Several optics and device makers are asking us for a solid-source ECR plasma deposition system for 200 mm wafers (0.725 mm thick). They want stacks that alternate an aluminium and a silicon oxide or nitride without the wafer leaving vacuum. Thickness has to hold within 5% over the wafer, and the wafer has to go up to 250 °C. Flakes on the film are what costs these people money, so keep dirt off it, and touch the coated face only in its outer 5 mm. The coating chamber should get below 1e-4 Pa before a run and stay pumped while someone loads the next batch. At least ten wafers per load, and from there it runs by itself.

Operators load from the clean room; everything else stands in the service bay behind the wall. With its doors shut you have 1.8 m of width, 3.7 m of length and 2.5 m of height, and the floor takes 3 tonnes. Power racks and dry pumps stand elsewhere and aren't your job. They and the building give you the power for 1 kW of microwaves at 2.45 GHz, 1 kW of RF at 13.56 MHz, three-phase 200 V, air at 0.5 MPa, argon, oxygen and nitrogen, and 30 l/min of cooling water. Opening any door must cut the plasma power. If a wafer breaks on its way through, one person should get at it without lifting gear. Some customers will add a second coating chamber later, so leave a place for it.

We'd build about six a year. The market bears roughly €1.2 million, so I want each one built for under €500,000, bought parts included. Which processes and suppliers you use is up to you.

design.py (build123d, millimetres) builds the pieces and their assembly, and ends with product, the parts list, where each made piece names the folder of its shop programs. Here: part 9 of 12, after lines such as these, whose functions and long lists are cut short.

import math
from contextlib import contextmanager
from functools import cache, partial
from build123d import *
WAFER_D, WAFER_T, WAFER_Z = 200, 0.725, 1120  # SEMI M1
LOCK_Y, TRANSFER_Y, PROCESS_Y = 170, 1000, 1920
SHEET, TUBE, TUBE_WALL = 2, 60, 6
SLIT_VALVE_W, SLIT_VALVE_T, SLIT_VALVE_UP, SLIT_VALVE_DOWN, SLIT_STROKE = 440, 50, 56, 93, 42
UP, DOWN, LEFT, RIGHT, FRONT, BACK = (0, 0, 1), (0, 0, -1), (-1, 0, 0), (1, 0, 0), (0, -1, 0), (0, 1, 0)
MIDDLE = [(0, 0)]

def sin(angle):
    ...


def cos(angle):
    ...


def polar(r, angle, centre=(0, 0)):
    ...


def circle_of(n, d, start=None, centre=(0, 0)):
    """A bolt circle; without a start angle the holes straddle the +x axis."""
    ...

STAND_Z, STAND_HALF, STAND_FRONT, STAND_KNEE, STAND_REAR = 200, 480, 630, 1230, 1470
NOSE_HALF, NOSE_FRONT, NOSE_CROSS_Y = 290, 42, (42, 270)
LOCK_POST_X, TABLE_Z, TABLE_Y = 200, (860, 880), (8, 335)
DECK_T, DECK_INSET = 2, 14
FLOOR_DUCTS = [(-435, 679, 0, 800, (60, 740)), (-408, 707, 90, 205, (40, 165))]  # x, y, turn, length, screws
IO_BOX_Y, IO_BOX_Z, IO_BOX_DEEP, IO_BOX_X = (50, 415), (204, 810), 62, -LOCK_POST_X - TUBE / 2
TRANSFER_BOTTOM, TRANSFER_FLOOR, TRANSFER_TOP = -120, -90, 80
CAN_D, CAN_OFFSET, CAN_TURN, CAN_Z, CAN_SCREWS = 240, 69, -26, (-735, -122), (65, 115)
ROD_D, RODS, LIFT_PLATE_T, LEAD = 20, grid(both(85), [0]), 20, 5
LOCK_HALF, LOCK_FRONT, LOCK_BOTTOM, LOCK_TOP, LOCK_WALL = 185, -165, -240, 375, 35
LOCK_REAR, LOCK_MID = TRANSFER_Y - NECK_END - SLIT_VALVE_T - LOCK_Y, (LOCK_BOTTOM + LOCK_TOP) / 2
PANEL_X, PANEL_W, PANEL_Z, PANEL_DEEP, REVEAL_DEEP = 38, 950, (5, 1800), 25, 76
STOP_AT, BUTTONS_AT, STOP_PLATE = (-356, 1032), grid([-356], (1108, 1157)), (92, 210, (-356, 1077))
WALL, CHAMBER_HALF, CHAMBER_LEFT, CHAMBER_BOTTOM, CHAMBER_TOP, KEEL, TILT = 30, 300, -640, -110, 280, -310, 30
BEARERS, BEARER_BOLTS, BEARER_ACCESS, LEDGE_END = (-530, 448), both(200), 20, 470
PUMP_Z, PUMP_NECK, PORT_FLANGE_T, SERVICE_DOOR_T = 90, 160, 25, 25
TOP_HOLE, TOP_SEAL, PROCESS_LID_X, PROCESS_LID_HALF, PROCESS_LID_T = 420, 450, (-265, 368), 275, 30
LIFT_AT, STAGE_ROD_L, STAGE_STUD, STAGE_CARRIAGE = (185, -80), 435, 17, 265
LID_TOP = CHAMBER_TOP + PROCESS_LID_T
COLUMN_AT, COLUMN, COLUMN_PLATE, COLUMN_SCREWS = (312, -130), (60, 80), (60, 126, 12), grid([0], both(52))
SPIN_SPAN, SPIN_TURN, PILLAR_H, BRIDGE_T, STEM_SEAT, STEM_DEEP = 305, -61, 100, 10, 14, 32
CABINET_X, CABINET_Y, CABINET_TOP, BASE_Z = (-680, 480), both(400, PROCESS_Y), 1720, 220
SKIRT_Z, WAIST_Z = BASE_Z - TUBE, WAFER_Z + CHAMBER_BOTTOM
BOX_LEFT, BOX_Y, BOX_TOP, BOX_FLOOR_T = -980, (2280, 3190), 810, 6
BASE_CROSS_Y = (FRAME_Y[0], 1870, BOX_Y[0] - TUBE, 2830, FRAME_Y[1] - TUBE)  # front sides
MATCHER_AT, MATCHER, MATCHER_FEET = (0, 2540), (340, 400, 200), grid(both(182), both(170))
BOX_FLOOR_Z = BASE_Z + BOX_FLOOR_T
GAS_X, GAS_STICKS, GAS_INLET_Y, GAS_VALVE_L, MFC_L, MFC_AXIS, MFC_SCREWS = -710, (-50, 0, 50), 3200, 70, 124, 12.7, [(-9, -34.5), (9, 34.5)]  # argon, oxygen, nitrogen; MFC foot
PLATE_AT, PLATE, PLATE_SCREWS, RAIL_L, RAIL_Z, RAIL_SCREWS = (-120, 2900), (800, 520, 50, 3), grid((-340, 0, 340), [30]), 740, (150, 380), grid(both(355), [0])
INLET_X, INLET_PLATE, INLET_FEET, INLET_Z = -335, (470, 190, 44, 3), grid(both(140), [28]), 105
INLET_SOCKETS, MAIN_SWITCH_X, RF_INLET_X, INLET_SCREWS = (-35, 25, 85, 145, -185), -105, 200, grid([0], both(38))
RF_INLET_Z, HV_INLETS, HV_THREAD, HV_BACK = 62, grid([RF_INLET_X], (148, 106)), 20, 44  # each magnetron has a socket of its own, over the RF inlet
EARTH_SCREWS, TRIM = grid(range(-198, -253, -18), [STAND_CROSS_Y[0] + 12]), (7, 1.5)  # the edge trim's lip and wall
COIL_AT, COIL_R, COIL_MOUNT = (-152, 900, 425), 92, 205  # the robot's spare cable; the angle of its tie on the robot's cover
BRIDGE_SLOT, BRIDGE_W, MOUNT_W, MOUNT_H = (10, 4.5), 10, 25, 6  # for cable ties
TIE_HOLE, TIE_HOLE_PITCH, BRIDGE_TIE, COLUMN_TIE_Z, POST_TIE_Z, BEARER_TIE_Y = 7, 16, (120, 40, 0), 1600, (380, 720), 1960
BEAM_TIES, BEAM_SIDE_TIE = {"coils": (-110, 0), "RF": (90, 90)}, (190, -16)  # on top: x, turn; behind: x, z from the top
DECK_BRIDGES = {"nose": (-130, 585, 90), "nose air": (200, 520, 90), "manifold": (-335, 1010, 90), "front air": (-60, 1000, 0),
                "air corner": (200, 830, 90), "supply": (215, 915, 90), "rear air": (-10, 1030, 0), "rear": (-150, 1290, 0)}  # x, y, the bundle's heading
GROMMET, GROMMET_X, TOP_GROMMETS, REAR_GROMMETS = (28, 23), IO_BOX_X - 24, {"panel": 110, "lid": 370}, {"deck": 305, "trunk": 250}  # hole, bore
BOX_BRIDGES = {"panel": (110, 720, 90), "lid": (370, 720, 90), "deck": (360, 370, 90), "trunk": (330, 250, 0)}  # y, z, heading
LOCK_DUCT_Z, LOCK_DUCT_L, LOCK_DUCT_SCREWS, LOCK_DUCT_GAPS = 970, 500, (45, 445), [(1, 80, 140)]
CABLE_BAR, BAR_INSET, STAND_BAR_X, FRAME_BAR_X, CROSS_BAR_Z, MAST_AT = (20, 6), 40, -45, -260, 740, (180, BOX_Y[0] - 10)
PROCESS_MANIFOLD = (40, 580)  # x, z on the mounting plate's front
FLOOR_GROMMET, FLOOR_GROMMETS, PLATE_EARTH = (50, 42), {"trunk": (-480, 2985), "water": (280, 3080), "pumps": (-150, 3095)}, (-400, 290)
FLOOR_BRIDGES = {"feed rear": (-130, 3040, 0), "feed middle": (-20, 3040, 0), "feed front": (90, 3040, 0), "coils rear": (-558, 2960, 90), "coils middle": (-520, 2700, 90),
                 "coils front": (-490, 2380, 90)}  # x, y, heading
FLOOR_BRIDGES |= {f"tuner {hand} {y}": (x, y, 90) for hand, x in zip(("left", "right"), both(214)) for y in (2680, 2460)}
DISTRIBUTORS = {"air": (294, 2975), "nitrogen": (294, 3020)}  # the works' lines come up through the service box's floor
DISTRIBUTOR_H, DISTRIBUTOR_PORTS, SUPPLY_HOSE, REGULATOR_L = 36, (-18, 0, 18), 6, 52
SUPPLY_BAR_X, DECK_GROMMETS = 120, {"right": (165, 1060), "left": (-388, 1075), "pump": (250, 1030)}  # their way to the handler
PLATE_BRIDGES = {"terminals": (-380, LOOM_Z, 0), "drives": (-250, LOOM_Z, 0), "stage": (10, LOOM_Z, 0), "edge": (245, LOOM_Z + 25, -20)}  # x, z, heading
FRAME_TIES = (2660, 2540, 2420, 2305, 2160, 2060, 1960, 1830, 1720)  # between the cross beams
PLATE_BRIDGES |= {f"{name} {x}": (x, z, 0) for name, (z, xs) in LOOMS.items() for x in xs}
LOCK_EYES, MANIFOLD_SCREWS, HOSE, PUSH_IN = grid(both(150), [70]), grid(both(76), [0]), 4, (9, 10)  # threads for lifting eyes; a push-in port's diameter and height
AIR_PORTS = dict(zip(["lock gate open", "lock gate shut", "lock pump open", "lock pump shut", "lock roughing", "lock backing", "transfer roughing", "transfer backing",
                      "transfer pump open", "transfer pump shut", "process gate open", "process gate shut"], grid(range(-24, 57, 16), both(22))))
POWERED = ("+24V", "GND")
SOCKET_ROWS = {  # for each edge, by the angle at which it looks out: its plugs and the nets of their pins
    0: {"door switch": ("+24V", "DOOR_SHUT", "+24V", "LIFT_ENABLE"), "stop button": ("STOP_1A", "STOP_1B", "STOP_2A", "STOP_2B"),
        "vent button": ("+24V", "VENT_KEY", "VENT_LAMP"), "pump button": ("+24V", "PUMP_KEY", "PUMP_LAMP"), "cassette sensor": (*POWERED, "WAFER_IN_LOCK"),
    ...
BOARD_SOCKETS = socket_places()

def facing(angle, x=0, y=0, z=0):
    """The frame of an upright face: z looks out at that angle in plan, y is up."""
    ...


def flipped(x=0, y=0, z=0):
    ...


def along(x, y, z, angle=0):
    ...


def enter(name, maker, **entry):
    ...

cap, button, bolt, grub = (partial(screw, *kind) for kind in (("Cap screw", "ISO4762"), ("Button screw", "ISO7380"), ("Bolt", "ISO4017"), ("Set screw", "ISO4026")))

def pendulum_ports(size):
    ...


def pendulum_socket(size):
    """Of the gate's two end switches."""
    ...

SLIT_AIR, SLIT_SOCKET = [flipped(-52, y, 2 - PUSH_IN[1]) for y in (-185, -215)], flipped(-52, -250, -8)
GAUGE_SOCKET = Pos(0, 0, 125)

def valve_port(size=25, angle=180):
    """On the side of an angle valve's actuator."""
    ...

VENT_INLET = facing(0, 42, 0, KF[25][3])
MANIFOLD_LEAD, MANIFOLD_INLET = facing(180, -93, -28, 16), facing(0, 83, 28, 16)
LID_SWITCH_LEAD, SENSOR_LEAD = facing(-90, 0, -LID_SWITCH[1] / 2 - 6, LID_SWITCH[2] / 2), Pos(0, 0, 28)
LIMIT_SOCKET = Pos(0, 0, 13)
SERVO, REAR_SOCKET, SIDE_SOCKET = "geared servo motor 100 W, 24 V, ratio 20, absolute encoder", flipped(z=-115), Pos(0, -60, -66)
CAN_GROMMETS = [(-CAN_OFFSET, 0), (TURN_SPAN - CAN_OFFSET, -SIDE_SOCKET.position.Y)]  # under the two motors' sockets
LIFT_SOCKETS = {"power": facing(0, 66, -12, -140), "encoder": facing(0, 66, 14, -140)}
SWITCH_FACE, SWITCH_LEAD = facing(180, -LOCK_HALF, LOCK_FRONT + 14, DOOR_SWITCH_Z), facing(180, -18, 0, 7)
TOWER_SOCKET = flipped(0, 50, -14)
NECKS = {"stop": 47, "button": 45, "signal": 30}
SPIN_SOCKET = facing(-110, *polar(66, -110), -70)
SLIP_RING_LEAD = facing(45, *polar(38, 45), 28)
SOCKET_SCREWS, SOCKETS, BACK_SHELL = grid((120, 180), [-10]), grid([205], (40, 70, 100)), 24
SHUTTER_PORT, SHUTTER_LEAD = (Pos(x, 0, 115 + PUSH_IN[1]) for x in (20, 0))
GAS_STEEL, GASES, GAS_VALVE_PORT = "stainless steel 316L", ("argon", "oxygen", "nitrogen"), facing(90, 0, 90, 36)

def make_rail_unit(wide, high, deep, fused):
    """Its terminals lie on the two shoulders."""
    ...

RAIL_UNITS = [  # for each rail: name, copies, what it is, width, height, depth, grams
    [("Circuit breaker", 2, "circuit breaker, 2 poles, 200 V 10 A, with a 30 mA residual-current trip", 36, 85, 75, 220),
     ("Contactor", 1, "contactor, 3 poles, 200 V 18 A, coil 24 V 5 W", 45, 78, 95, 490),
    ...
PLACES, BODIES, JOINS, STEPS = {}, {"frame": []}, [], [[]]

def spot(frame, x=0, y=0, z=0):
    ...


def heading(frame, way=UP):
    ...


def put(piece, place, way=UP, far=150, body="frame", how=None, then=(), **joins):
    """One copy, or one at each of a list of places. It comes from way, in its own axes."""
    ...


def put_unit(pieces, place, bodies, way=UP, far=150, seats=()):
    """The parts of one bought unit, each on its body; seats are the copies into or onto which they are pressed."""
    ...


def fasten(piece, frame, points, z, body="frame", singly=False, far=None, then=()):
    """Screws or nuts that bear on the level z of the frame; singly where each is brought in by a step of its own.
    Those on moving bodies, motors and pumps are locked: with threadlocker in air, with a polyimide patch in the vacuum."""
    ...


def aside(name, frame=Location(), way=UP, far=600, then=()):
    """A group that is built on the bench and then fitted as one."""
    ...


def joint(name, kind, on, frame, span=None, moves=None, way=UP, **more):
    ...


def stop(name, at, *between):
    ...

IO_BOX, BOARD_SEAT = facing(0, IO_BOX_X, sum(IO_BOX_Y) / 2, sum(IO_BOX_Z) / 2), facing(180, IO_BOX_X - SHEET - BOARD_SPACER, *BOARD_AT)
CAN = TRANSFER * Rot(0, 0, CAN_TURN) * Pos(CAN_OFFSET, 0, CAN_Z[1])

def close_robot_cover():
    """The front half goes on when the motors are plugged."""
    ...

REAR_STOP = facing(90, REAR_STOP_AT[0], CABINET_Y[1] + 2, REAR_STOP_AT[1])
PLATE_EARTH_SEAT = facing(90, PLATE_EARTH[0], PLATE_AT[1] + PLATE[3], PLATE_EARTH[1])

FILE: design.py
def fit_electrics():
    foot = Pos(*PLATE_AT, BOX_FLOOR_Z)
    with aside("mounting plate", far=10, then=[(0, 400, 0)]):
        put("Mounting plate", foot)
        fasten(button(5, 10), PLATE_EARTH_SEAT, MIDDLE, 0)
        seat = facing(-90, PROCESS_MANIFOLD[0], PLATE_AT[1], PROCESS_MANIFOLD[1])
        put("Air manifold", seat)
        fasten(cap(4, 12), seat, MANIFOLD_SCREWS, 8)
        put("Air regulator", seat * MANIFOLD_INLET * Rot(0, 0, -90), far=20)
        for z, units in zip(RAIL_Z, RAIL_UNITS):
            face, edge = foot * facing(90, 0, PLATE[3], z), 30 - RAIL_L / 2
            rail = put("Hat rail", face)
            fasten(button(4, 8), face, RAIL_SCREWS, 1)
            for name, count, what, wide, high, deep, grams in units:
                enter(name, partial(make_rail_unit, wide, high, deep, name == "Terminal strip"), bought=f"{what}, with rail clamp", material="PC", finish="#c8c8c0 plastic", grams=grams)
                for _ in range(count):
                    put(name, face * Pos(edge + wide / 2, 0), RIGHT, RAIL_L, clamp=rail)
                    edge += wide + 12
    fasten(button(6, 8), foot, PLATE_SCREWS, PLATE[3])
    put("Hose distributor", [Pos(*at, BOX_FLOOR_Z) for at in DISTRIBUTORS.values()], far=40)
    foot = along(INLET_X, BOX_Y[1] - 2 * SHEET, BOX_FLOOR_Z, 180)
    seats = [foot * facing(-90, x, 0, INLET_Z) for x in (MAIN_SWITCH_X, *INLET_SOCKETS)]
    with aside("connector plate"):
        put("Connector plate", foot)
        switch = put_unit(("Main switch", "Main switch handle"), seats[0], ("frame", "main switch"))
        put("Rack socket", seats[1:])  # mains; signals; coils; tuners and matcher; turbo pumps
        put("Coax bulkhead", foot * facing(-90, RF_INLET_X, 0, RF_INLET_Z))
        put("High voltage socket", [foot * facing(-90, x, 0, z) for x, z in HV_INLETS])
        for seat in seats:
            fasten(button(4, 10), seat * flipped(), INLET_SCREWS, INLET_PLATE[3])
    fasten(button(6, 8), foot, INLET_FEET, INLET_PLATE[3])
    joint("main switch", "hinge", "frame", seats[0] * Pos(0, 0, 35), (0, 90), way=DOWN, holds_by=switch)
    for angle in (0, 90):
        stop("main switch", angle, *switch)


# ======== Wiring. A run lists its ends and holds by name, with the points that the fitter leads it through
HARNESSES = []
CORE_COLOURS = ("white", "brown", "green", "yellow", "grey", "pink", "blue", "red", "black", "violet", "grey-pink", "red-blue")  # DIN 47100
FREE_LENGTHS = {  # of the stretch that leads to each end or hold, unless it is straight
    "Trunk": {"supply": 170, "earth bar": 145, "elevator drive": 137, "elevator feedback": 145, "turn drive": 135, "reach drive": 192, "safety": 230, "bus": 285, "terminals": 131,
        "frame 2740": 765, "stand 1340": 500, "earth": 470, "box": 940, "coil": 555, "reach motor": 904, "turn motor": 1310, "stand 870": 151, "elevator motor": 395,
        "elevator encoder": 380, "J23": 175, "J24": 180, "J25": 200},
    "Deck": {"nose": 345, "front duct": 145, "post foot": 373, "post head": 587, "transfer gauge": 415, "transfer vent": 315, "manifold": 180, "air manifold": 120, "rear": 410,
        "rear head": 440, "process gate": 180, "transfer pump": 480, "J22": 100, "J21": 135, "J20": 165, "J19": 175, "J18": 195, "rear foot": 350},
    "Lid": {"foot": 125, "valve": 265, "neck": 165, "lid switch": 175, "lock gate": 300, "floor 560": 325, "floor 860": 310, "front sensor": 195, "rear sensor": 215,
        "upper limit": 350, "lower limit": 490, "J12": 125, "J13": 140, "J14": 160, "J15": 185, "J16": 205, "J17": 230},
    "Panel": {"foot": 155, "buttons": 145, "low": 170, "head": 420, "door switch": 165, "stop button": 85, "vent button": 160, "pump button": 210, "tower": 245,
        "cassette sensor": 180, "lock vent": 305, "left": 185, "right": 141, "buzzer": 220, "display": 295, "lock gauge": 315, "lock pump": 605, "J11": 135, "J10": 155, "J9": 175,
        "J8": 200, "J7": 220, "J6": 240, "J5": 260, "J4": 280, "J3": 300, "J2": 325, "J1": 390},
    "Stage": {"lift drive": 160, "lift feedback": 125, "spin drive": 250, "heater terminals": 310, "edge": 239, "mast 640": 315, "stage down": 165, "stage up": 235,
        "top right": 455, "limiter": 360, "inputs": 210, "matcher rear": 450, "matcher front": 240, "lid": 445, "column": 305, "spin motor": 495, "lift motor": 585,
        "lift encoder": 580, "top left": 155, "heater": 315, "control couple": 285, "limit couple": 260, "stage home": 425},
    "Slip ring": {"slip ring": 105, "heater": 115, "control couple": 135, "limit couple": 155},
    "Heater": {"heater": 510},
    "Process valves": {"outputs": 430},
    "Air supply": {"start": 519},
    "Front air": {"corner": 350, "nose": 370, "post foot": 320, "low": 320, "high": 141, "lock gate open": 440, "lock gate shut": 410, "transfer roughing": 510,
        "lock roughing": 260, "lock backing": 365, "lock pump open": 470, "lock pump shut": 480, "lock gate open valve": 185, "lock gate shut valve": 210,
        "lock pump open valve": 170, "lock pump shut valve": 195, "lock roughing valve": 155, "lock backing valve": 185, "transfer roughing valve": 140, "stand 1380": 346,
        "regulator": 510, "lock rear": 335, "lock vent": 330, "supply to corner": 88, "air": 195, "lock nitrogen": 135, "transfer nitrogen": 165, "frame 2800": 420, "supply": 425,
        "duct foot": 850, "transfer vent": 275},
    "Rear air": {"foot": 535, "head": 420, "process gate open": 240, "process gate shut": 200, "transfer pump open": 435, "transfer pump shut": 450, "transfer backing": 725,
        "process gate open valve": 160, "process gate shut valve": 185, "transfer pump open valve": 175, "transfer pump shut valve": 200, "transfer backing valve": 210},
    "Process air": {"inputs": 585, "interlocks": 630, "bar -100": 460, "bearer": 505, "left shutter": 410, "left switches": 445, "bar 300": 515, "right shutter": 325,
        "right switches": 320, "mast 830": 515, "roof rear": 310, "roof left": 280, "process backing": 885, "valve": 330, "process pump open": 450, "process pump shut": 450,
        "process roughing": 375, "vent": 775, "gauge": 770, "roof front": 410, "corner": 700, "wall": 395, "door": 685, "service door": 120, "left shutter valve": 225,
        "right shutter valve": 260, "process pump open valve": 230, "process pump shut valve": 252, "process roughing valve": 235, "process backing valve": 258, "nitrogen": 785,
        "vent inlet": 490, "gate inputs": 635, "pump gate": 450, "rear stop": 590, "cabinet door": 345},
    "Gas air": {"outlets": 135, "inlets": 235, "left source": 230, "right source": 145, "argon": 200, "oxygen": 155, "nitrogen": 120, "argon valve": 320, "oxygen valve": 325,
        "nitrogen valve": 340, "left source valve": 345, "right source valve": 355},
    "Inlet": {"socket": 135},
    "Earth": {"socket": 335},
    "Feed": {"switch": 250, "riser": 245, "breaker 1": 185, "breaker 2": 175},
    "Mains": {"breaker 1": 120, "breaker 2": 110, "contactor in": 365, "supply": 160, "contactor out": 185, "relay": 135, "drive 1": 170, "drive 2": 110, "terminals": 150},
    "Low voltage": {"supply": 330},
    "Control": {"terminals": 395, "controller": 110, "gas": 135, "safety": 115, "servo 1": 145, "servo 2": 165, "servo 3": 105, "rack": 605, "lower rail": 395, "contactor": 200,
        "relay": 170, "lift 1": 175, "lift 2": 210, "gas panel": 360, "argon": 170, "oxygen": 150, "nitrogen": 150, "pressure": 415, "limiter": 140},
    "Flow switches": {"inputs": 125, "manifold": 400, "flow 1": 240, "flow 2": 200, "flow 3": 205, "flow 4": 240},
    "Coils": {"socket": 380, "coils middle": 275, "coils front": 335, "beam": 745, "right upper yoke": 615, "right lower yoke": 510, "left upper yoke": 610, "left lower yoke": 515,
        "left lower": 97, "left upper": 94, "right lower": 97, "right upper": 94},
    "Microwaves": {"right head": 215, "left head": 165, "tuner left 2680": 495, "left tuner": 455, "tuner right 2680": 375, "right tuner": 455, "matcher control": 150,
        "microwave -480": 250, "right supply": 95, "right control": 160, "left supply": 105, "left control": 165, "matcher": 175},
    "Pumps": {"lock supply": 125, "transfer supply": 125, "frame 2790": 435, "stand 1370": 450, "transfer pump": 540, "post 380": 400, "chamber": 350, "lock pump": 495,
        "stand 1100": 141},
    "Process pump": {"process supply": 555, "process pump": 450},
    "RF feed": {"finish": 290, "start": 370},
    "Left RF": {"start": 750},
    "Right RF": {"start": 460, "finish": 970},
    "Right head water": {"start": 335},
    "Left head water": {"start": 335},
    "Right isolator water": {"start": 890},
    "Right head return": {"start": 540},
    "Left microwave water": {"supply port": 535, "return port": 500, "supply": 740, "return": 520},
    "Right cooler water": {"start": 455},
    "Right jacket water": {"start": 515},
    "Right target water": {"start": 505},
    "Left cooler water": {"start": 455},
    "Left jacket water": {"start": 515},
    "Left target water": {"start": 505},
    "Source water": {"frame 2760": 470, "rise": 310, "right supply port": 210, "right return port": 310, "right supply": 680, "right return": 970, "left supply port": 220,
        "left return port": 320, "left supply": 775, "left return": 1190},
}


def place_of(copy):
    piece, _, k = copy.rpartition("-")
    return PLACES[piece][int(k) - 1]


def last_fitted():
    return STEPS[0][-1]["put"][0]


def end(copy, by, mouth, place=None, **more):
    """mouth: in the piece's own axes, with z the way out; place: of a copy that is fitted after the harness."""
    frame = (place or place_of(copy)) * mouth
    return {"on": copy, "by": by, "at": spot(frame), "out": heading(frame), "row": heading(frame, RIGHT), **more}


def fork(at, way):
    return {"at": at, "along": way}


def tie(copy, at, way):
    return {"tie": copy, "at": at, "along": way}


def tie_on(copy, frame, d):
    """A bundle of that diameter lies on the frame and runs along its x."""
    return tie(copy, spot(frame, z=d / 2 + 0.3), heading(frame, RIGHT))


def tie_base(carrier, frame, d, body="frame", far=15):
    return tie_on(put("Tie base", frame, far=far, body=body, glue=carrier), frame * Pos(0, 0, MOUNT_H), d)


def deck_tie(deck_plate, bridge, d):
    x, y, turn = DECK_BRIDGES[bridge]
    return tie_on(f"{deck_plate} deck-1", along(x, y, STAND_Z + DECK_T, turn), d)


def beam_tie(name, d):
    x, turn = BEAM_TIES[name]
    return tie_on("Base cross beam-2", along(x, BASE_CROSS_Y[1] + TUBE / 2, BASE_Z, turn), d)


def bar_ties(carrier, k, x, d, *places):
    """Beneath the k-th cable bar of the frame or the stand."""
    bar, z = {"frame": ("Long", SKIRT_Z), "stand": ("Short", STAND_Z - TUBE)}[carrier]
    return {f"{carrier} {y}": tie(f"{bar} cable bar-{k}", (x, y, z - CABLE_BAR[1] - d / 2 - 0.3), BACK) for y in places}


def box_tie(bridge, d):
    y, z, turn = BOX_BRIDGES[bridge]
    return tie_on("Terminal box-1", facing(180, IO_BOX_X - SHEET, y, z) * Rot(0, 0, turn), d)


def ducted(length, *via, copy=1):
    return {"via": via, "in": f"Duct {length}-{copy}"}


def tied(*via):
    return {"via": via, "cover": "ties"}


def wrapped(*via):
    return {"via": via, "cover": "spiral"}


def cable(kind, start, finish, nets, amps=0.1, loaded=9, colours=CORE_COLOURS, jacket="black", skip=0):
    """The first cores, as many as are loaded, carry the amps; the others carry signals. skip: the pins that other cables take at its start."""
    cores = [[net, str(k + skip), str(k), colour, amps if k <= loaded else 0.1] for k, (net, colour) in enumerate(zip(nets, colours), 1)]
    return {"kind": f"{kind}, {jacket}", "from": start, "to": finish, "cores": cores}


def servo_cable(axis):
    return cable("8x0.75 screened robot cable", f"{axis} drive", f"{axis} motor", [f"{axis.upper()}_{net}" for net in ("U", "V", "W", "FE", "5V", "0V", "DATA_A", "DATA_B")], 5, 3, jacket="grey")


def lift_drive(axis, k):
    """The four ends and the two cables of a lift's motor."""
    ends = {f"{axis} drive": rail_end(f"Lift drive-{k}", "pluggable 5.08 7", 1, 10), f"{axis} feedback": rail_end(f"Lift drive-{k}", "pluggable 3.81 4", 1, -12),
            f"{axis} motor": end(f"Lift motor-{k}", "M17 7", LIFT_SOCKETS["power"], exit=DOWN),
            f"{axis} encoder": end(f"Lift motor-{k}", "M12 4", LIFT_SOCKETS["encoder"], exit=DOWN)}
    power, feedback = ([f"{axis.upper()}_{net}" for net in nets] for nets in (("U", "V", "W", "BRAKE_1", "BRAKE_2", "THERMAL"), ("5V", "0V", "A", "B")))
    return ends, [cable("7x0.75 screened cable", f"{axis} drive", f"{axis} motor", [*power, "PE"], 0.4, 3, (*CORE_COLOURS[:6], "green-yellow"), "grey"),
                  cable("4x0.25 screened cable", f"{axis} feedback", f"{axis} encoder", feedback)]


def straight_length(first, second):
    """Between two ties in line the bundle lies straight."""
    if "tie" in first and "tie" in second:
        span = Vector(second["at"]) - Vector(first["at"])
        if all(span.cross(Vector(hold["along"])).length < 0.1 for hold in (first, second)):
            return round(span.length) + 1
    return 0


def harness(name, ends, holds, runs, cables=(), from_board=(), wires=(), **more):
    """from_board: for each end that the interface board serves, its kind of cable and its amps. They leave their plugs in lanes, toward the hold named box."""
    cables, runs = list(cables), list(runs)
    for k, (device, kind, amps) in enumerate(from_board):
        ref, nets, mouth, angle = BOARD_SOCKETS[device]
        ends[ref] = {"board": "Interface board-1", "ref": ref, "keyed": "coding pins and a label", "fitted_in_place": True}
        runs.append([ref, spot(BOARD_SEAT, *polar(25 + 4 * k, angle, mouth), 6), "box"])
        cables.append(cable(kind, ref, device, nets, amps))
    laid, lengths = [], FREE_LENGTHS.get(name, {})
    for run in runs:
        run = run if isinstance(run, dict) else {"via": run}
        via, names = list(run["via"]), [item for item in run["via"] if isinstance(item, str)]
        for first, second in zip(names, names[1:]):
            listed = lengths.get(f"{first} to {second}") or lengths.get(first if first in ends else second)
            via.insert(via.index(first) + 1, listed or straight_length(holds.get(first, {}), holds.get(second, {})))
        laid.append({**run, "via": via})
    HARNESSES.append({"name": name, "ends": ends, "holds": holds, "runs": laid, "cables": cables, "wires": list(wires), **more})


def single_line(name, kind, d, start, finish, *via, holds=None, **more):
    """One hose or ready-made cable."""
    harness(name, {"start": start, "finish": finish}, holds or {}, [["start", *via, "finish"]], [{"kind": kind, "d": d, "from": "start", "to": "finish", **more}])


def chain(net, wire, amps, *pins):
    """Single wires from pin to pin."""
    return [[net, first, second, wire, amps] for first, second in zip(pins, pins[1:])]


def wire_panel():
    """Wall panel and load lock."""
    y, duct_x, button_x, top = TOP_GROMMETS["panel"], -LOCK_HALF - 28, PANEL_X + STOP_AT[0], WAFER_Z + LOCK_TOP
    ends = {"stop button": end("Stop button body-1", "JST XH 4", flipped(z=-NECKS["stop"])),
            "vent button": end("Push button body-1", "JST XH 3", flipped(z=-NECKS["button"]), keyed="by length and a label"),
            "pump button": end("Push button body-2", "JST XH 3", flipped(z=-NECKS["button"]), keyed="by length and a label"),
            "buzzer": end("Buzzer-1", "JST XH 2", flipped(z=-NECKS["signal"])), "display": end("Display case-1", "JST XH 4", flipped(z=-NECKS["signal"])),
            "tower": end("Signal tower clear lamp-1", "M12 5", TOWER_SOCKET), "door switch": end("Door switch-1", "lead", SWITCH_LEAD),
            "cassette sensor": end("Wafer sensor-3", "lead", SENSOR_LEAD), "lock pump": end("Pump valve body 100-1", "M8 3", pendulum_socket(100)),
            "lock gauge": end("Vacuum gauge-3", "M12 4", GAUGE_SOCKET, exit=FRONT, row=RIGHT), "lock vent": end("Vent valve-3", "M8 3", valve_port(angle=90))}
    holds = {"box": box_tie("panel", 22), "foot": fork((GROMMET_X, y, 865), UP), "buttons": fork((button_x, y, 985), UP),
             "low": fork((duct_x, y + 16, 1020), UP), "head": fork((duct_x, y + 16, 1440), UP),
             "left": tie_base("Lock chamber-1", Pos(-100, y, top), 11), "right": tie_base("Lock chamber-1", Pos(40, y, top), 10)}
    runs = [["box", (GROMMET_X, y, 805), "foot"], ["foot", "buttons"], ["foot", (-243, y + 4, 925), "low"], ducted(LOCK_DUCT_L, "low", "head", copy=2),
            ["foot", (-225, 85, 945), "door switch"], *(["buttons", device] for device in ("stop button", "vent button", "pump button")),
            ["low", (duct_x, y + 40, 1070), (-255, 168, 1090), "cassette sensor"],
            ["head", (-250, 90, 1570), "tower"], ["head", (-200, 200, 1610), "lock vent"], ["head", (-185, y + 5, 1520), "left", "right"],
            ["right", (107, 90, 1590), "buzzer"], ["right", (195, 90, 1580), "display"], ["right", (110, 125, 1560), (85, 135, 1660), "lock gauge"],
            ["right", (170, 125, 1502), (330, 220, 1500), (490, 280, 1470), "lock pump"]]
    harness("Panel", ends, holds, runs, from_board=[
        ("tower", "5x0.25 cable", 0.2), ("buzzer", "2x0.25 cable", 0.1), ("display", "4x0.25 screened cable", 0.1), ("lock gauge", "4x0.25 screened cable", 0.1),
        ("lock vent", "2x0.25 cable", 0.35), ("lock pump", "3x0.25 cable", 0.35), ("cassette sensor", "3x0.25 cable", 0.1), ("pump button", "3x0.25 cable", 0.1),
        ("vent button", "3x0.25 cable", 0.1), ("stop button", "4x0.25 cable", 0.1), ("door switch", "4x0.25 cable", 0.1)])


def wire_lid():
    """The lid's switch, the wafer sensors under the transfer chamber, and the switches of lock gate and elevator."""
    y, neck, floor = TOP_GROMMETS["lid"], WAFER_Z + TRANSFER_TOP, WAFER_Z + TRANSFER_BOTTOM
    ends = {"front sensor": end("Wafer sensor-1", "lead", SENSOR_LEAD), "rear sensor": end("Wafer sensor-2", "lead", SENSOR_LEAD),
            "lid switch": end("Lid switch-2", "lead", LID_SWITCH_LEAD), "lock gate": end("Slit valve body-1", "M8 4", SLIT_SOCKET),
            "lower limit": end("Limit sensor-4", "M8 3", LIMIT_SOCKET, keyed="by length and a label"), "upper limit": end("Limit sensor-5", "M8 3", LIMIT_SOCKET, keyed="by length and a label")}
    holds = {"box": box_tie("lid", 13), "foot": fork((GROMMET_X, y, 835), UP),
             "valve": tie_base("Slit valve body-1", facing(180, -SLIT_VALVE_W / 2, y, 1090) * Rot(0, 0, 90), 4.6),
             "neck": tie_base("Transfer chamber-1", along(-232, 425, neck, 90), 4.6),
             **{f"floor {at}": tie_base("Transfer chamber-1", along(-130, at, floor, 90) * flipped(), d) for at, d in ((560, 8), (860, 4.3), (1160, 4.3))}}
    runs = [["box", (GROMMET_X, y, 800), "foot"], ["foot", "valve", (-232, y + 5, 1190), "neck"], ["neck", (-195, 520, 1208), "lid switch"],
            ["foot", (-225, 410, 935), (-150, 490, 985), "floor 560"], ["floor 560", (-95, 650, 935), "front sensor"],
            ["floor 560", "floor 860", "floor 1160", (-95, 1275, 935), "rear sensor"],
            ["foot", (-210, 410, 900), (-100, 470, 880), "lock gate"], ["foot", (-215, 380, 895), (-120, 405, 810), (-55, 405, 782), "upper limit"],
            ["foot", (-215, 360, 885), (-160, 380, 760), (-65, 405, 595), "lower limit"]]
    harness("Lid", ends, holds, runs, from_board=[("rear sensor", "3x0.25 cable", 0.1), ("front sensor", "3x0.25 cable", 0.1), ("lid switch", "4x0.25 cable", 0.1),
                                                  ("lock gate", "4x0.25 cable", 0.1), ("upper limit", "3x0.25 cable", 0.1), ("lower limit", "3x0.25 cable", 0.1)])


def wire_deck():
    """What stands on the deck and hangs under the transfer chamber."""
    duct_y, level = FLOOR_DUCTS[0][1], 228
    ends = {"air manifold": end("Air manifold-1", "lead", MANIFOLD_LEAD), "transfer gauge": end("Vacuum gauge-1", "M12 4", GAUGE_SOCKET, exit=LEFT, row=BACK),
            "transfer vent": end("Vent valve-1", "M8 3", valve_port(angle=90)), "process gate": end("Slit valve body-2", "M8 4", SLIT_SOCKET),
            "transfer pump": end("Pump valve body 200-1", "M8 3", pendulum_socket(200))}
    holds = {"box": box_tie("deck", 13), "nose": deck_tie("Nose", "nose", 13), "front duct": fork((-195, duct_y, level), LEFT),
             "post foot": fork((-392, 857, level), BACK), "post head": fork((-381, 978, 735), UP),
             "manifold": deck_tie("Middle", "manifold", 10), "rear": deck_tie("Rear", "rear", 10),
             "rear foot": fork((60, 1375, 315), UP), "rear head": fork((60, 1375, 755), UP)}
    runs = [tied("box", (GROMMET_X, 412, REAR_GROMMETS["deck"]), (-190, 490, 265), "nose", (-140, 655, 222), "front duct"),
            ducted(800, "front duct", (-375, duct_y - 5, level), (-412, 720, level), "post foot"), ducted(710, "post foot", (-388, 930, 230), (-381, 968, 285), "post head"),
            ["post head", (-381, 935, 805), (-310, 840, 810), (-290, 803, 725), "transfer gauge"], ["post head", (-378, 1005, 810), (-290, 1085, 745), "transfer vent"],
            ["post foot", (-385, 925, 215), "manifold"], ["manifold", (-325, 1060, 235), "air manifold"],
            wrapped("manifold", (-320, 1200, 206), "rear", (40, 1320, 208), (60, 1372, 250), "rear foot"), ducted(LOCK_DUCT_L, "rear foot", "rear head"), wrapped("rear head", (56, 1395, 850), "process gate"),
            wrapped("rear head", (100, 1385, 815), (250, 1400, 680), (350, 1425, 640), "transfer pump")]
    harness("Deck", ends, holds, runs,
            from_board=[("air manifold", "10x0.25 cable", 0.2), ("transfer gauge", "4x0.25 screened cable", 0.1), ("transfer vent", "2x0.25 cable", 0.35),
                        ("transfer pump", "3x0.25 cable", 0.35), ("process gate", "4x0.25 cable", 0.1)])


def rail_end(copy, by, side, offset=0, **more):
    """On the upper (1) or lower (-1) shoulder of a unit on the mounting plate, or on its face (0)."""
    high, deep = next(unit[4:6] for units in RAIL_UNITS for unit in units if copy.startswith(unit[0]))
    mouth = facing(90 * side, offset, side * high / 2, 0.4 * deep) if side else Pos(offset, 0, deep)
    return end(copy, by, mouth * Rot(0, 0, 90 * (by != "ferrule")), **more)


def plate_tie(bridge, d, behind=False):
    """behind: on the side that has no rails."""
    x, z, turn = PLATE_BRIDGES[bridge]
    return tie_on("Mounting plate-1", (facing(-90, x, PLATE_AT[1], z) if behind else facing(90, x, PLATE_AT[1] + PLATE[3], z)) * Rot(0, 0, turn), d)


def loom(name, d, behind=False):
    return {bridge: plate_tie(bridge, d, behind) for bridge in PLATE_BRIDGES if bridge.startswith(name)}


def floor_ties(name, d):
    return {bridge: tie_on("Box floor-1", along(x, y, BOX_FLOOR_Z, turn), d) for bridge, (x, y, turn) in FLOOR_BRIDGES.items() if bridge.startswith(name)}


def inlet(copy, by, across, up, **more):
    """Inside the connector plate, on the main switch or a rack socket."""
    return end(copy, by, flipped(across, up), **more)

def wire_trunk():
    """From the mounting plate, under both frames, to the three motors, the earth screw and the interface board."""
    cx, cy, cz = COIL_AT
    ends, cables = lift_drive("elevator", 2)
    ends |= {"supply": rail_end("Terminal strip-1", "ferrule", 1, -20, pitch=6), "earth bar": rail_end("Terminal strip-1", "ferrule", 1, 10),
             **{f"{axis} drive": rail_end(f"Servo drive-{k}", "pluggable 5.08 8", -1, keyed="coding pins", fitted_in_place=True) for axis, k in (("turn", 2), ("reach", 1))},
             "safety": rail_end("Safety relay-1", "pluggable 3.81 6", -1), "bus": rail_end("Controller-1", "pluggable 3.81 3", -1, 100),
             "earth": {"on": "Button screw M5x10-1", "by": "ring M5", "at": (*EARTH_SCREWS[0], STAND_Z + DECK_T), "out": FRONT, "row": UP},
             "turn motor": end("Turn motor-1", "M17 8", SIDE_SOCKET, keyed="coded inserts"), "reach motor": end("Robot motor-1", "M17 8", REAR_SOCKET, keyed="coded inserts")}
    holds = {name: plate_tie(name, 25) for name in ("drives", "terminals")}
    frame = bar_ties("frame", 1, FRAME_BAR_X, 23.4, 2740, *FRAME_TIES)
    rear, front = bar_ties("stand", 1, STAND_BAR_X, 23.4, 1340, 1235, 1110, 1020), bar_ties("stand", 1, STAND_BAR_X, 13.4, 870, 730, 590, 500, 420)
    holds |= frame | rear | front
    reach_hole, turn_hole = (spot(place_of("Robot cover floor-1"), *at) for at in CAN_GROMMETS)
    laid_after = last_fitted()
    coil = tie_base(close_robot_cover(), facing(COIL_MOUNT, *polar(CAN_D / 2, COIL_MOUNT, spot(CAN)), cz) * Rot(0, 0, 90), 14)
    holds |= {"coil": {**coil, "after": coil["tie"]}, "box": box_tie("trunk", 12)}

    def turn_of_coil(r, y, angles):
        return [(cx + r * cos(a), y, cz + r * sin(a)) for a in angles]

    runs = [["supply", "terminals"], ["earth bar", "terminals"], *([name, "drives"] for name in ("elevator drive", "elevator feedback", "turn drive", "reach drive", "safety", "bus")),
            ["drives", "terminals"],
            tied("terminals", (-465, 2945, 440), (-482, 2980, 330), (*FLOOR_GROMMETS["trunk"], 223), (-450, 2950, 130), (-320, 2850, 125), *frame,
                 (-250, 1560, 110), (-90, 1440, 110), *rear),
            tied("stand 1020", *front),
            ["stand 420", (0, 300, 105), (80, 243, 150), "elevator motor"],
            ["stand 420", (15, 310, 112), (82, 258, 150), "elevator encoder"],
            ["stand 1020", (-110, 860, 115), (-190, 800, 170), (-198, 850, 222), "earth"],
            ["stand 1020", (-130, 900, 105), (-270, 830, 150), (-290, 790, 235), (-285, 690, 275), (-235, 585, 255), (GROMMET_X, 412, REAR_GROMMETS["trunk"]), "box"],
            ["stand 1020", (-75, 880, 125), (-135, 815, 200), (-115, 850, 290), (-68, 900, 360), "coil"],
            ["coil", *turn_of_coil(COIL_R + 5, cy, range(60, 271, 35)), (-70, 935, 305), (-12, 990, 330), reach_hole, (*reach_hole[:2], 480), "reach motor"],
            ["coil", *turn_of_coil(COIL_R - 6, cy + 16, range(60, 271, 35)), (-60, 900, 300), (60, 950, 285), (112, 1000, 325), turn_hole, (*turn_hole[:2], 480), "turn motor"]]
    cables += [servo_cable("turn"), servo_cable("reach")]
    harness("Trunk", ends, holds, runs, cables, [("safety", "6x0.25 cable", 0.1), ("bus", "3x0.25 screened cable", 0.1), ("supply", "2x0.75 cable", 1.5)],
            chain("PE", "6 mm2 green-yellow", 0, "earth bar.1", "earth.1"), after=laid_after)


def matcher_tie(x, y, d):
    return tie_base("Matcher-1", along(x, y, BOX_FLOOR_Z + MATCHER[2], 90), d, far=250)


def mast_ties(side, d, *heights):
    """On the right (1) or left (-1) side of the upright bar behind the process chamber."""
    x = MAST_AT[0] + (side - 1) * CABLE_BAR[1] / 2 + side * (d / 2 + 0.3)
    return {f"mast {z}": tie("Long cable bar-2", (x, MAST_AT[1], z), UP) for z in heights}


HEATER_SOCKETS = {"heater": "Panel socket-1", "control couple": "Panel socket-2", "limit couple": "Panel socket-3"}
STAGE_SENSORS = ("stage home", "stage down", "stage up")
HEATER_NETS = {"heater": ("HEATER_1", "HEATER_2", "PE"), "control couple": ("WAFER_PLUS", "WAFER_MINUS"), "limit couple": ("LIMIT_PLUS", "LIMIT_MINUS")}


def heater_wire(net):
    if net == "PE":
        return "AWG16 PTFE green-yellow", 0
    return ("AWG16 PTFE black", 7.5) if net in HEATER_NETS["heater"] else ("AWG24 PTFE white", 0.1)


def wire_stage():
    """Over the matcher, up the mast behind the process chamber and over the roof, to the stage's motors and sensors, and in loops from its plate to the heater's sockets."""
    lid, plate = WAFER_Z + LID_TOP, WAFER_Z + LID_TOP + STAGE_ROD_L + LIFT_PLATE_T
    ends, cables = lift_drive("lift", 1)
    ends |= {"spin drive": rail_end("Servo drive-3", "pluggable 5.08 8", -1, keyed="coding pins"), "spin motor": end("Spin motor-1", "M17 8", SPIN_SOCKET, keyed="coded inserts"),
             "heater terminals": rail_end("Terminal strip-1", "ferrule", 1, -80, pitch=6), "inputs": rail_end("Controller-1", "pluggable 3.81 11", -1, 20),
             "limiter": rail_end("Heat limiter-1", "pluggable 3.81 2", 0), **{name: end(f"Limit sensor-{k}", "M8 3", LIMIT_SOCKET, keyed="by length and a label") for k, name in enumerate(STAGE_SENSORS, 1)},
             **{name: end(socket, "M17 6", Pos(0, 0, 16), keyed="coded inserts") for name, socket in HEATER_SOCKETS.items()}}
    mast = mast_ties(1, 29, 640, 775, 880, 1000, 1100, 1200, 1300, 1400)
    holds = {"plate": plate_tie("stage", 21), "edge": plate_tie("edge", 24), "matcher rear": matcher_tie(130, 2650, 24), "matcher front": matcher_tie(140, 2420, 24), **mast,
             "lid": tie_base("Process lid-1", along(335, 2030, lid, 90), 24),
             "column": tie_on("Stage column-1", facing(90, COLUMN_AT[0], PROCESS_Y + COLUMN_AT[1] + COLUMN[1] / 2, COLUMN_TIE_Z) * Rot(0, 0, 90), 22),
             "top right": tie_base("Stage plate-1", along(275, 1770, plate, 45), 10), "top left": tie_base("Stage plate-1", along(135, 1735, plate, 5), 10)}
    runs = [*([name, "plate"] for name in ("lift drive", "lift feedback", "spin drive")), ["heater terminals", (-170, 2975, 475), (-70, 2965, 490), "plate"],
            tied("plate", "edge"), tied("inputs", "edge"),
            ["limiter", (-200, 3045, 560), (-80, 2985, 505), "plate"],
            tied("edge", (312, 2890, 545), (260, 2835, 550), (155, 2775, 490), "matcher rear", "matcher front", (165, 2320, 460), (194, 2280, 545), *mast,
                 (215, 2240, 1520), (325, 2160, 1520), "lid", (332, 1885, 1470), "column"),
            ["lid", (315, 1960, 1470), "stage down"], ["lid", (350, 1965, 1500), (335, 1935, 1585), "stage up"], ["column", (295, 1880, 1705), (215, 2000, 1690), (120, 1995, 1665), "stage home"],
            ["column", (285, 1865, 1720), (255, 1800, 1780), "spin motor"],
            ["column", (290, 1900, 1750), (235, 1970, 1875), (185, 1945, 2010), "lift motor"], ["column", (298, 1900, 1750), (250, 1965, 1875), (208, 1940, 2010), "lift encoder"],
            ["column", (335, 1880, 1780), (345, 1880, 1885), (325, 1830, 1912), "top right", (200, 1738, 1896), "top left"],
            ["top left", (35, 1715, 1885), (-25, 1675, 1815), "heater"], ["top left", (40, 1722, 1888), (-15, 1685, 1830), "control couple"],
            ["top left", (45, 1725, 1894), (-5, 1690, 1850), "limit couple"]]
    couple = "2x0.25 screened robot cable, type K"
    cables += [servo_cable("spin"), cable("3x1.5 robot cable", "heater terminals", "heater", HEATER_NETS["heater"], 7.5, 2, ("brown", "blue", "green-yellow"), "white"),
               cable(couple, "inputs", "control couple", HEATER_NETS["control couple"], jacket="white"), cable(couple, "limiter", "limit couple", HEATER_NETS["limit couple"], jacket="white"),
               *(cable("3x0.25 robot cable", "inputs", name, (*POWERED, name.upper().replace(" ", "_")), skip=3 * k + 2) for k, name in enumerate(STAGE_SENSORS))]
    harness("Stage", ends, holds, runs, cables)


def wire_slip_ring():
    """Sleeved from the sockets' potted backs to the slip ring, and tied to the bridge."""
    bridge = place_of("Slip ring-1")
    ends = {"slip ring": end("Slip ring-1", "lead", SLIP_RING_LEAD), **{name: end(socket, "mould", flipped(z=-BACK_SHELL)) for name, socket in HEATER_SOCKETS.items()}}
    pins = [(net, f"{name}.{k}") for name, nets in HEATER_NETS.items() for k, net in enumerate(nets, 1)]
    wires = [[net, pin, f"slip ring.{k}", *heater_wire(net)] for k, (net, pin) in enumerate(pins, 1)]
    runs = [{"via": [name, "bridge"], "cover": "sleeve"} for name in ends]
    harness("Slip ring", ends, {"bridge": tie_on("Drive bridge-1", bridge * Pos(*BRIDGE_TIE[:2]), 7)}, runs, wires=wires)


def wire_heater():
    """Its leads pass up the hollow shaft, and are soldered to the slip ring's stem before that goes in."""
    rotor, nets = place_of("Slip ring rotor-1"), [net for pair in HEATER_NETS.values() for net in pair]
    places = circle_of(len(nets) - 1, 7)
    places.insert(nets.index("PE"), (0, 0))
    pins = {str(k): spot(rotor, *p, -STEM_DEEP) for k, p in enumerate(places, 1)}
    ends = {"heater": end("Heater-1", "lead", Location()), "stem": end("Slip ring rotor-1", "solder", flipped(z=-STEM_DEEP), pins=pins)}
    spare = [spot(place_of("Heater-1"), *polar(4.2, 60 * k), 30 + 9 * k) for k in range(46)]  # the length that this takes coils up in the bore
    wires = [[net, f"heater.{k}", f"stem.{k}", *heater_wire(net)] for k, net in enumerate(nets, 1)]
    harness("Heater", ends, {}, [{"via": ["heater", *spare, "stem"], "cover": "twisted"}], wires=wires, after="Spin belt-1")


SUPPLY_HOSES = {gas: (f"PU hose {SUPPLY_HOSE}x4, {colour}", SUPPLY_HOSE) for gas, colour in (("air", "blue"), ("nitrogen", "white"))}


def supply_end(gas, port):
    return end(f"Hose distributor-{list(DISTRIBUTORS).index(gas) + 1}", "fitting", Pos(DISTRIBUTOR_PORTS[port], 0, DISTRIBUTOR_H))


def regulator_end(k):
    return end(f"Air regulator-{k}", "fitting", Pos(0, 0, REGULATOR_L))


def supply_hose(gas, start, finish):
    return {"kind": SUPPLY_HOSES[gas][0], "d": SUPPLY_HOSE, "from": start, "to": finish}


def wire_process_valves():
    ends = {"outputs": rail_end("Controller-1", "pluggable 3.81 12", 1, 100, keyed="coding pins"), "valves": end("Air manifold-2", "lead", MANIFOLD_LEAD)}
    valves = "left_shutter", "right_shutter", "pump", "roughing", "backing", *GASES, "left_source", "right_source"
    run = ["outputs", (-20, 2935, 745), (-50, 2890, 775), (-105, 2878, 640), "valves"]
    harness("Process valves", ends, {}, [run], [cable("12x0.25 cable", "outputs", "valves", ("+24V", *(f"{valve.upper()}_VALVE" for valve in valves), "PROCESS_AIR_OK"), 0.25, 1)])
    single_line("Air supply", *SUPPLY_HOSES["air"], supply_end("air", 2), regulator_end(2), (312, 2975, 480), (312, 2920, 588), (270, 2880, 608))


def air_lines(name, ports, holds, runs, manifold="Air manifold-1", skip=0, ends=None, cables=()):
    """A hose from the manifold to each port; they gather at the first hold. Blue hoses open, white ones shut. Cables may share their way."""
    ends, hoses = ends or {}, []
    for (line, (copy, mouth)), next_port in zip(ports.items(), list(AIR_PORTS.values())[skip:]):
        valve = Pos(*AIR_PORTS.get(line, next_port), 30 + PUSH_IN[1])
        ends |= {f"{line} valve": end(manifold, "fitting", valve), line: end(copy, "fitting", mouth)}
        runs.append([f"{line} valve", spot(place_of(manifold) * valve, 8 if skip or line in AIR_PORTS else -8, -4, 28), next(iter(holds))])
        hoses.append({"kind": f"PU hose {HOSE}x2.5, {'white' if line.endswith('shut') else 'blue'}", "d": HOSE, "from": f"{line} valve", "to": line})
    harness(name, ends, holds, runs, [*hoses, *cables])


def pair_of(line, copy, mouths):
    return {f"{line} {way}": (copy, mouth) for way, mouth in zip(("open", "shut"), mouths)}


def handler_supply():
    """Ends, holds, runs and hoses that bring air and nitrogen under both frames to the deck."""
    (x, y), left, _ = DECK_GROMMETS.values()
    ends = {"air": supply_end("air", 0), "lock nitrogen": supply_end("nitrogen", 0), "transfer nitrogen": supply_end("nitrogen", 1), "regulator": regulator_end(1),
            "transfer vent": end("Vent valve-1", "fitting", VENT_INLET), "lock vent": end("Vent valve-3", "fitting", VENT_INLET)}
    ties = bar_ties("frame", 4, SUPPLY_BAR_X, 13, 2800, *FRAME_TIES) | bar_ties("stand", 2, SUPPLY_BAR_X, 13, 1380, 1230)
    holds = {"drop": fork(spot(Pos(*FLOOR_GROMMETS["water"]), -13, 0, 250), DOWN), **ties,
             "duct foot": fork((-396, 976, 335), UP), "duct head": fork((-396, 976, 695), UP),
             "supply": deck_tie("Front", "supply", SUPPLY_HOSE), "lock rear": tie_base("Lock chamber-1", facing(90, 90, LOCK_Y + LOCK_REAR, 1400) * Rot(0, 0, 60), SUPPLY_HOSE)}
    runs = [["air", (255, 3025, 320), "drop"], ["lock nitrogen", (268, 3048, 305), "drop"], ["transfer nitrogen", (278, 3046, 320), "drop"],
            tied("drop", (258, 3072, 175), (145, 2940, 145), *ties),
            ["stand 1230", (150, 1110, 125), (x - 4, y + 4, STAND_Z), (110, 1069, 295), "regulator"], ["stand 1230", (160, 1100, 122), (x + 4, y - 4, STAND_Z), (185, 1015, 245), "supply", "corner"],
            wrapped("stand 1230", (70, 1110, 135), (-45, 1080, 148), (-330, 1075, 150), (*left, STAND_Z), (-390, 1035, 240), (-394, 978, 258), "duct foot"), ducted(710, "duct foot", "duct head"),
            wrapped("duct head", (-393, 975, 795), (-375, 1020, 805), (-325, 1000, 778), "transfer vent"),
            ["high", (200, 330, 1230), (160, 356, 1295), "lock rear", (10, 360, 1540), (-50, 335, 1598), "lock vent"]]
    return ends, holds, runs, [supply_hose("air", "air", "regulator"), *(supply_hose("nitrogen", f"{chamber} nitrogen", f"{chamber} vent") for chamber in ("lock", "transfer"))]


def pipe_front_air():
    ports = {**pair_of("lock gate", "Slit valve body-1", SLIT_AIR), **pair_of("lock pump", "Pump valve body 100-1", pendulum_ports(100)), "lock roughing": ("Roughing valve-3", valve_port()),
             "lock backing": ("Backing valve KF25-1", valve_port()), "transfer roughing": ("Roughing valve-1", valve_port())}
    holds = {"deck": deck_tie("Middle", "front air", 13), "corner": deck_tie("Front", "air corner", 15), "nose": deck_tie("Nose", "nose air", 20),
             **{name: tie_on("Lock post-4", facing(90, LOCK_POST_X, NOSE_CROSS_Y[1] + TUBE, z) * Rot(0, 0, 90), 15) for name, z in zip(("post foot", "post head"), POST_TIE_Z)},
             "low": tie_base("Lock chamber-1", facing(0, LOCK_HALF, 280, 990) * Rot(0, 0, 90), 12), "high": tie_base("Lock chamber-1", facing(0, LOCK_HALF, 280, 1130) * Rot(0, 0, 90), 11)}
    runs = [tied("deck", (100, 960, 210), "corner", (200, 679, 285), "nose", (LOCK_POST_X, 375, 230), "post foot", "post head"), tied("post head", (250, 335, 850), (225, 295, 925), "low", "high"),
            ["post head", (130, 410, 890), (-20, 445, 935), "lock gate open"], ["post head", (130, 405, 865), (-20, 440, 905), "lock gate shut"],
            ["post head", (185, 420, 790), (150, 700, 725), "transfer roughing"], ["low", (260, 240, 1060), (335, 180, 1055), "lock roughing"],
            ["high", (260, 270, 1190), (410, 185, 1110), "lock backing"],
            ["high", (300, 320, 1220), (480, 300, 1320), "lock pump open"], ["high", (300, 335, 1230), (485, 325, 1330), "lock pump shut"]]
    ends, more_holds, more_runs, supplies = handler_supply()
    air_lines("Front air", ports, holds | more_holds, runs + more_runs, ends=ends, cables=supplies)


def pipe_rear_air():
    ports = {**pair_of("process gate", "Slit valve body-2", SLIT_AIR), **pair_of("transfer pump", "Pump valve body 200-1", pendulum_ports(200)),
             "transfer backing": ("Backing valve KF40-1", valve_port(40))}
    holds = {"deck": deck_tie("Middle", "rear air", 11), "foot": fork((60, 1412, 335), UP), "head": fork((60, 1412, 755), UP)}
    runs = [tied("deck", (65, 1100, 209), (80, 1340, 212), (66, 1408, 260), "foot"), ducted(LOCK_DUCT_L, "foot", "head"),
            ["head", (72, 1430, 905), "process gate open"], ["head", (68, 1440, 880), "process gate shut"],
            ["head", (105, 1420, 825), (250, 1430, 700), (335, 1425, 685), "transfer pump open"], ["head", (105, 1432, 830), (250, 1450, 700), (335, 1449, 685), "transfer pump shut"],
            ["head", (105, 1405, 820), (200, 1400, 680), (430, 1330, 625), (530, 1235, 615), "transfer backing"]]
    air_lines("Rear air", ports, holds, runs)


def pipe_process_air():
    """With the cables of the process chamber's gauge, vent valve, shutters, pump gate, two door interlocks and stop button, and the vent valve's nitrogen."""
    ports = {"left shutter": ("Shutter actuator-2", SHUTTER_PORT), "right shutter": ("Shutter actuator-1", SHUTTER_PORT), **pair_of("process pump", "Pump valve body 250-1", pendulum_ports(250)),
             "process roughing": ("Roughing valve-2", valve_port()), "process backing": ("Backing valve KF40-2", valve_port(40))}
    ends = {"inputs": rail_end("Controller-1", "pluggable 3.81 12", 1, -20), "interlocks": rail_end("Safety relay-1", "pluggable 3.81 12", 1, -6, keyed="coding pins"),
            "rear stop": end("Stop button body-2", "JST XH 4", flipped(z=-NECKS["stop"]), REAR_STOP, after="Stop button body-2"),
            "gate inputs": rail_end("Controller-1", "pluggable 3.81 3", 1, -70, keyed="coding pins"), "pump gate": end("Pump valve body 250-1", "M8 3", pendulum_socket(250)),
            "gauge": end("Vacuum gauge-2", "M12 4", GAUGE_SOCKET, exit=RIGHT, row=BACK), "vent": end("Vent valve-2", "M8 3", valve_port(angle=90), exit=RIGHT, row=UP),
            "left switches": end("Shutter actuator-2", "lead", SHUTTER_LEAD), "right switches": end("Shutter actuator-1", "lead", SHUTTER_LEAD),
            "service door": end("Lid switch-1", "lead", LID_SWITCH_LEAD), "cabinet door": end("Lid switch-3", "lead", LID_SWITCH_LEAD),
            "nitrogen": supply_end("nitrogen", 2), "vent inlet": end("Vent valve-2", "fitting", VENT_INLET)}
    behind, roof, mast = BOX_Y[0] + CABLE_BAR[1], WAFER_Z + CHAMBER_TOP, mast_ties(-1, 16, 830, 940, 1050, 1150, 1350)
    holds = {"matcher rear": matcher_tie(40, 2700, 19), "matcher front": matcher_tie(40, 2420, 19),
             **{f"bar {x}": tie("Short cable bar-4", (x, behind + 4.3, CROSS_BAR_Z), RIGHT) for x in (-100, -240, -380, 300)}, **mast,
             "bearer": tie_on("Bearer-2", facing(0, BEARERS[0] + TUBE / 2, BEARER_TIE_Y, WAIST_Z - TUBE / 2), 8),
             "valve": tie_base("Pump valve body 250-1", place_of("Pump valve body 250-1") * flipped(190, 190, 12), 8),
             "roof rear": tie_base("Chamber rear wall-1", Pos(-60, PROCESS_Y + CHAMBER_HALF - 12, roof), 13), "roof left": tie_base("Process lid-1", along(-225, 2080, roof + PROCESS_LID_T, 90), 13),
             "roof front": tie_base("Chamber roof-1", along(-300, 1700, roof, 90), 8),
             "wall": tie_base("Chamber front wall-1", facing(-90, -570, PROCESS_Y - CHAMBER_HALF, 1300) * Rot(0, 0, 90), 4.6),
             "corner": tie_base("Chamber front wall-1", Pos(330, PROCESS_Y - CHAMBER_HALF + 12, roof), 4.6),
             "door": tie_base("Service door-1", facing(180, CHAMBER_LEFT - SERVICE_DOOR_T, 1745, 1200) * Rot(0, 0, 90), 4.6, "service door")}
    runs = [tied("inputs", (105, 2930, 760), (85, 2860, 770), (70, 2780, 560), "matcher rear"), ["interlocks", (-45, 2945, 760), (10, 2870, 785), (55, 2775, 570), "matcher rear"],
            tied("matcher rear", "matcher front"), ["gate inputs", (155, 2962, 745), (115, 2872, 785), (80, 2782, 565), "matcher rear"],
            ["valve", (215, 2420, 1500), (215, 2600, 1490), (200, 2670, 1470), "pump gate"], ["roof rear", (-200, 2215, 1412), (-520, 2205, 1420), "rear stop"],
            ["nitrogen", (305, 3010, 470), (292, 2900, 565), (150, 2845, 560), (55, 2780, 500), "matcher rear"],
            ["roof left", (-300, 2000, 1435), (-520, 1985, 1455), (-560, 1945, 1495), "vent inlet"],
            tied("matcher front", (30, 2315, 500), (0, 2300, 690), "bar -100", "bar -240", "bar -380", (-445, 2285, 790), (-480, 2110, 950), "bearer"),
            ["bearer", (-450, 1790, 860), (-385, 1730, 810), "left shutter"], ["bearer", (-450, 1800, 840), (-375, 1735, 790), "left switches"],
            ["matcher front", (70, 2315, 500), (190, 2310, 710), "bar 300"], ["bar 300", (375, 2290, 785), (390, 2170, 810), "right shutter"],
            ["bar 300", (365, 2290, 775), (378, 2165, 790), "right switches"],
            tied("matcher front", (80, 2300, 500), (158, 2268, 700), *mast, (130, 2235, 1430), "roof rear", (-130, 2210, 1425), (-205, 2185, 1455), "roof left"),
            ["mast 830", (135, 2270, 1020), (98, 2320, 1107), (90, 2365, 1040), (40, 2520, 900), "process backing"],
            ["mast 1150", (155, 2280, 1225), (136, 2319, 1255), (175, 2365, 1310), "valve"],
            *(["valve", (200, 2420, 1510), (190, 2600, z + 60), (155, 2645, z + 15), f"process pump {way}"] for way, z in (("open", 1455), ("shut", 1480))),
            ["roof left", (-290, 1990, 1480), (-430, 1985, 1560), "process roughing"],
            ["roof left", (-215, 2000, 1520), (-205, 1965, 1700), (-235, 1945, 1765), (-275, 1925, 1700), (-330, 1885, 1580), "vent"],
            ["roof left", (-235, 1995, 1520), (-245, 1975, 1700), (-280, 1935, 1765), (-305, 1860, 1700), (-360, 1785, 1605), "gauge"],
            ["roof left", (-285, 1900, 1440), "roof front"], ["roof front", (-275, 1636, 1408), (-150, 1630, 1404), "corner", (420, 1600, 1500), (455, 1560, 1580), "cabinet door"],
            ["roof front", (-370, 1615, 1410), (-545, 1605, 1375), "wall", (-610, 1560, 1200), (-632, 1540, 1060), (-668, 1532, 1016),
             (-706, 1570, 1050), (-696, 1615, 1135), (-680, 1665, 1154), (-676, 1730, 1160),
             "door", (-672, 1748, 1258), "service door"]]
    cables = [cable("4x0.25 screened cable", "inputs", "gauge", (*POWERED, "PROCESS_PRESSURE", "GND")), cable("2x0.25 cable", "inputs", "vent", ("PROCESS_VENT", "GND"), 0.35, skip=4),
              *(cable("3x0.25 cable", "inputs", f"{hand} switches", ("+24V", f"{hand.upper()}_SHUT", f"{hand.upper()}_OPEN"), skip=skip) for hand, skip in (("left", 6), ("right", 9))),
              *(cable("4x0.25 cable", "interlocks", f"{door} door", (*POWERED, f"{door.upper()}_1", f"{door.upper()}_2"), jacket="white", skip=skip)
                for door, skip in (("service", 0), ("cabinet", 4))),
              cable("4x0.25 cable", "interlocks", "rear stop", [f"REAR_{net}" for net in SOCKET_ROWS[0]["stop button"]], skip=8),
              cable("3x0.25 cable", "gate inputs", "pump gate", ("+24V", "PROCESS_PUMP_SHUT", "PROCESS_PUMP_OPEN")),
              supply_hose("nitrogen", "nitrogen", "vent inlet")]
    air_lines("Process air", ports, holds, runs, "Air manifold-2", 6, ends, cables)


def pipe_gas_air():
    ports = {line: (f"Gas valve-{k}", GAS_VALVE_PORT) for k, line in enumerate((*GASES, "left source", "right source"), 1)}
    ties = loom("gas", 11, True)
    holds = {**ties, "outlets": fork((-600, 2900, 490), (-0.7, 0.3, -0.65)), "inlets": fork((-620, 3110, 430), BACK)}
    runs = [tied(*ties, "outlets"), ["outlets", (-622, 2990, 440), "inlets"], ["outlets", (-735, 2908, 430), "left source"], ["outlets", "right source"],
            *(["inlets", (GAS_X + x + 12, 3160, 415), gas] for gas, x in zip(GASES, GAS_STICKS))]
    air_lines("Gas air", ports, holds, runs, "Air manifold-2")


def wire_supply():
    """From the first rack socket over the main switch to the two breakers; its earth goes to a screw of its own on the mounting plate, which carries the earth terminals."""
    ends = {"socket": inlet("Rack socket-1", "ferrule", 0, 15, pitch=8, row=UP), "switch": inlet("Main switch-1", "ferrule", 0, 15, pitch=8, row=UP)}
    harness("Inlet", ends, {}, [["socket", (-265, 3135, 346), "switch"]], wires=[[f"L{k}", f"socket.{k}", f"switch.{k}", "6 mm2 black", 18] for k in (1, 2, 3)])
    ends = {"socket": inlet("Rack socket-1", "ferrule", 0, -20), "screw": end("Button screw M5x10-5", "ring M5", Location(), out=RIGHT, row=BACK)}
    harness("Earth", ends, {}, [["socket", (-305, 3050, 290), (-330, 2935, 290), "screw"]], wires=chain("PE", "6 mm2 green-yellow", 0, "socket.1", "screw.1"))
    ends = {"switch": inlet("Main switch-1", "ferrule", 0, -18, pitch=10), **{f"breaker {k}": rail_end(f"Circuit breaker-{k}", "ferrule", 1, pitch=18) for k in (1, 2)}}
    runs = [tied("switch", (-230, 3120, 290), (-210, 3052, 240), "feed rear", "feed middle", "feed front", (168, 3038, 270), "riser"),
            ["riser", (195, 2975, 480), "breaker 1"], ["riser", (160, 2975, 475), "breaker 2"]]
    wires = [[f"L{k}_ON", f"switch.{k}", f"breaker {pin}", "4 mm2 black", 10] for k, pin in ((1, "1.1"), (2, "1.2"), (2, "2.1"), (3, "2.2"))]
    harness("Feed", ends, {**floor_ties("feed", 10), "riser": fork((178, 3035, 410), UP)}, runs, wires=wires)
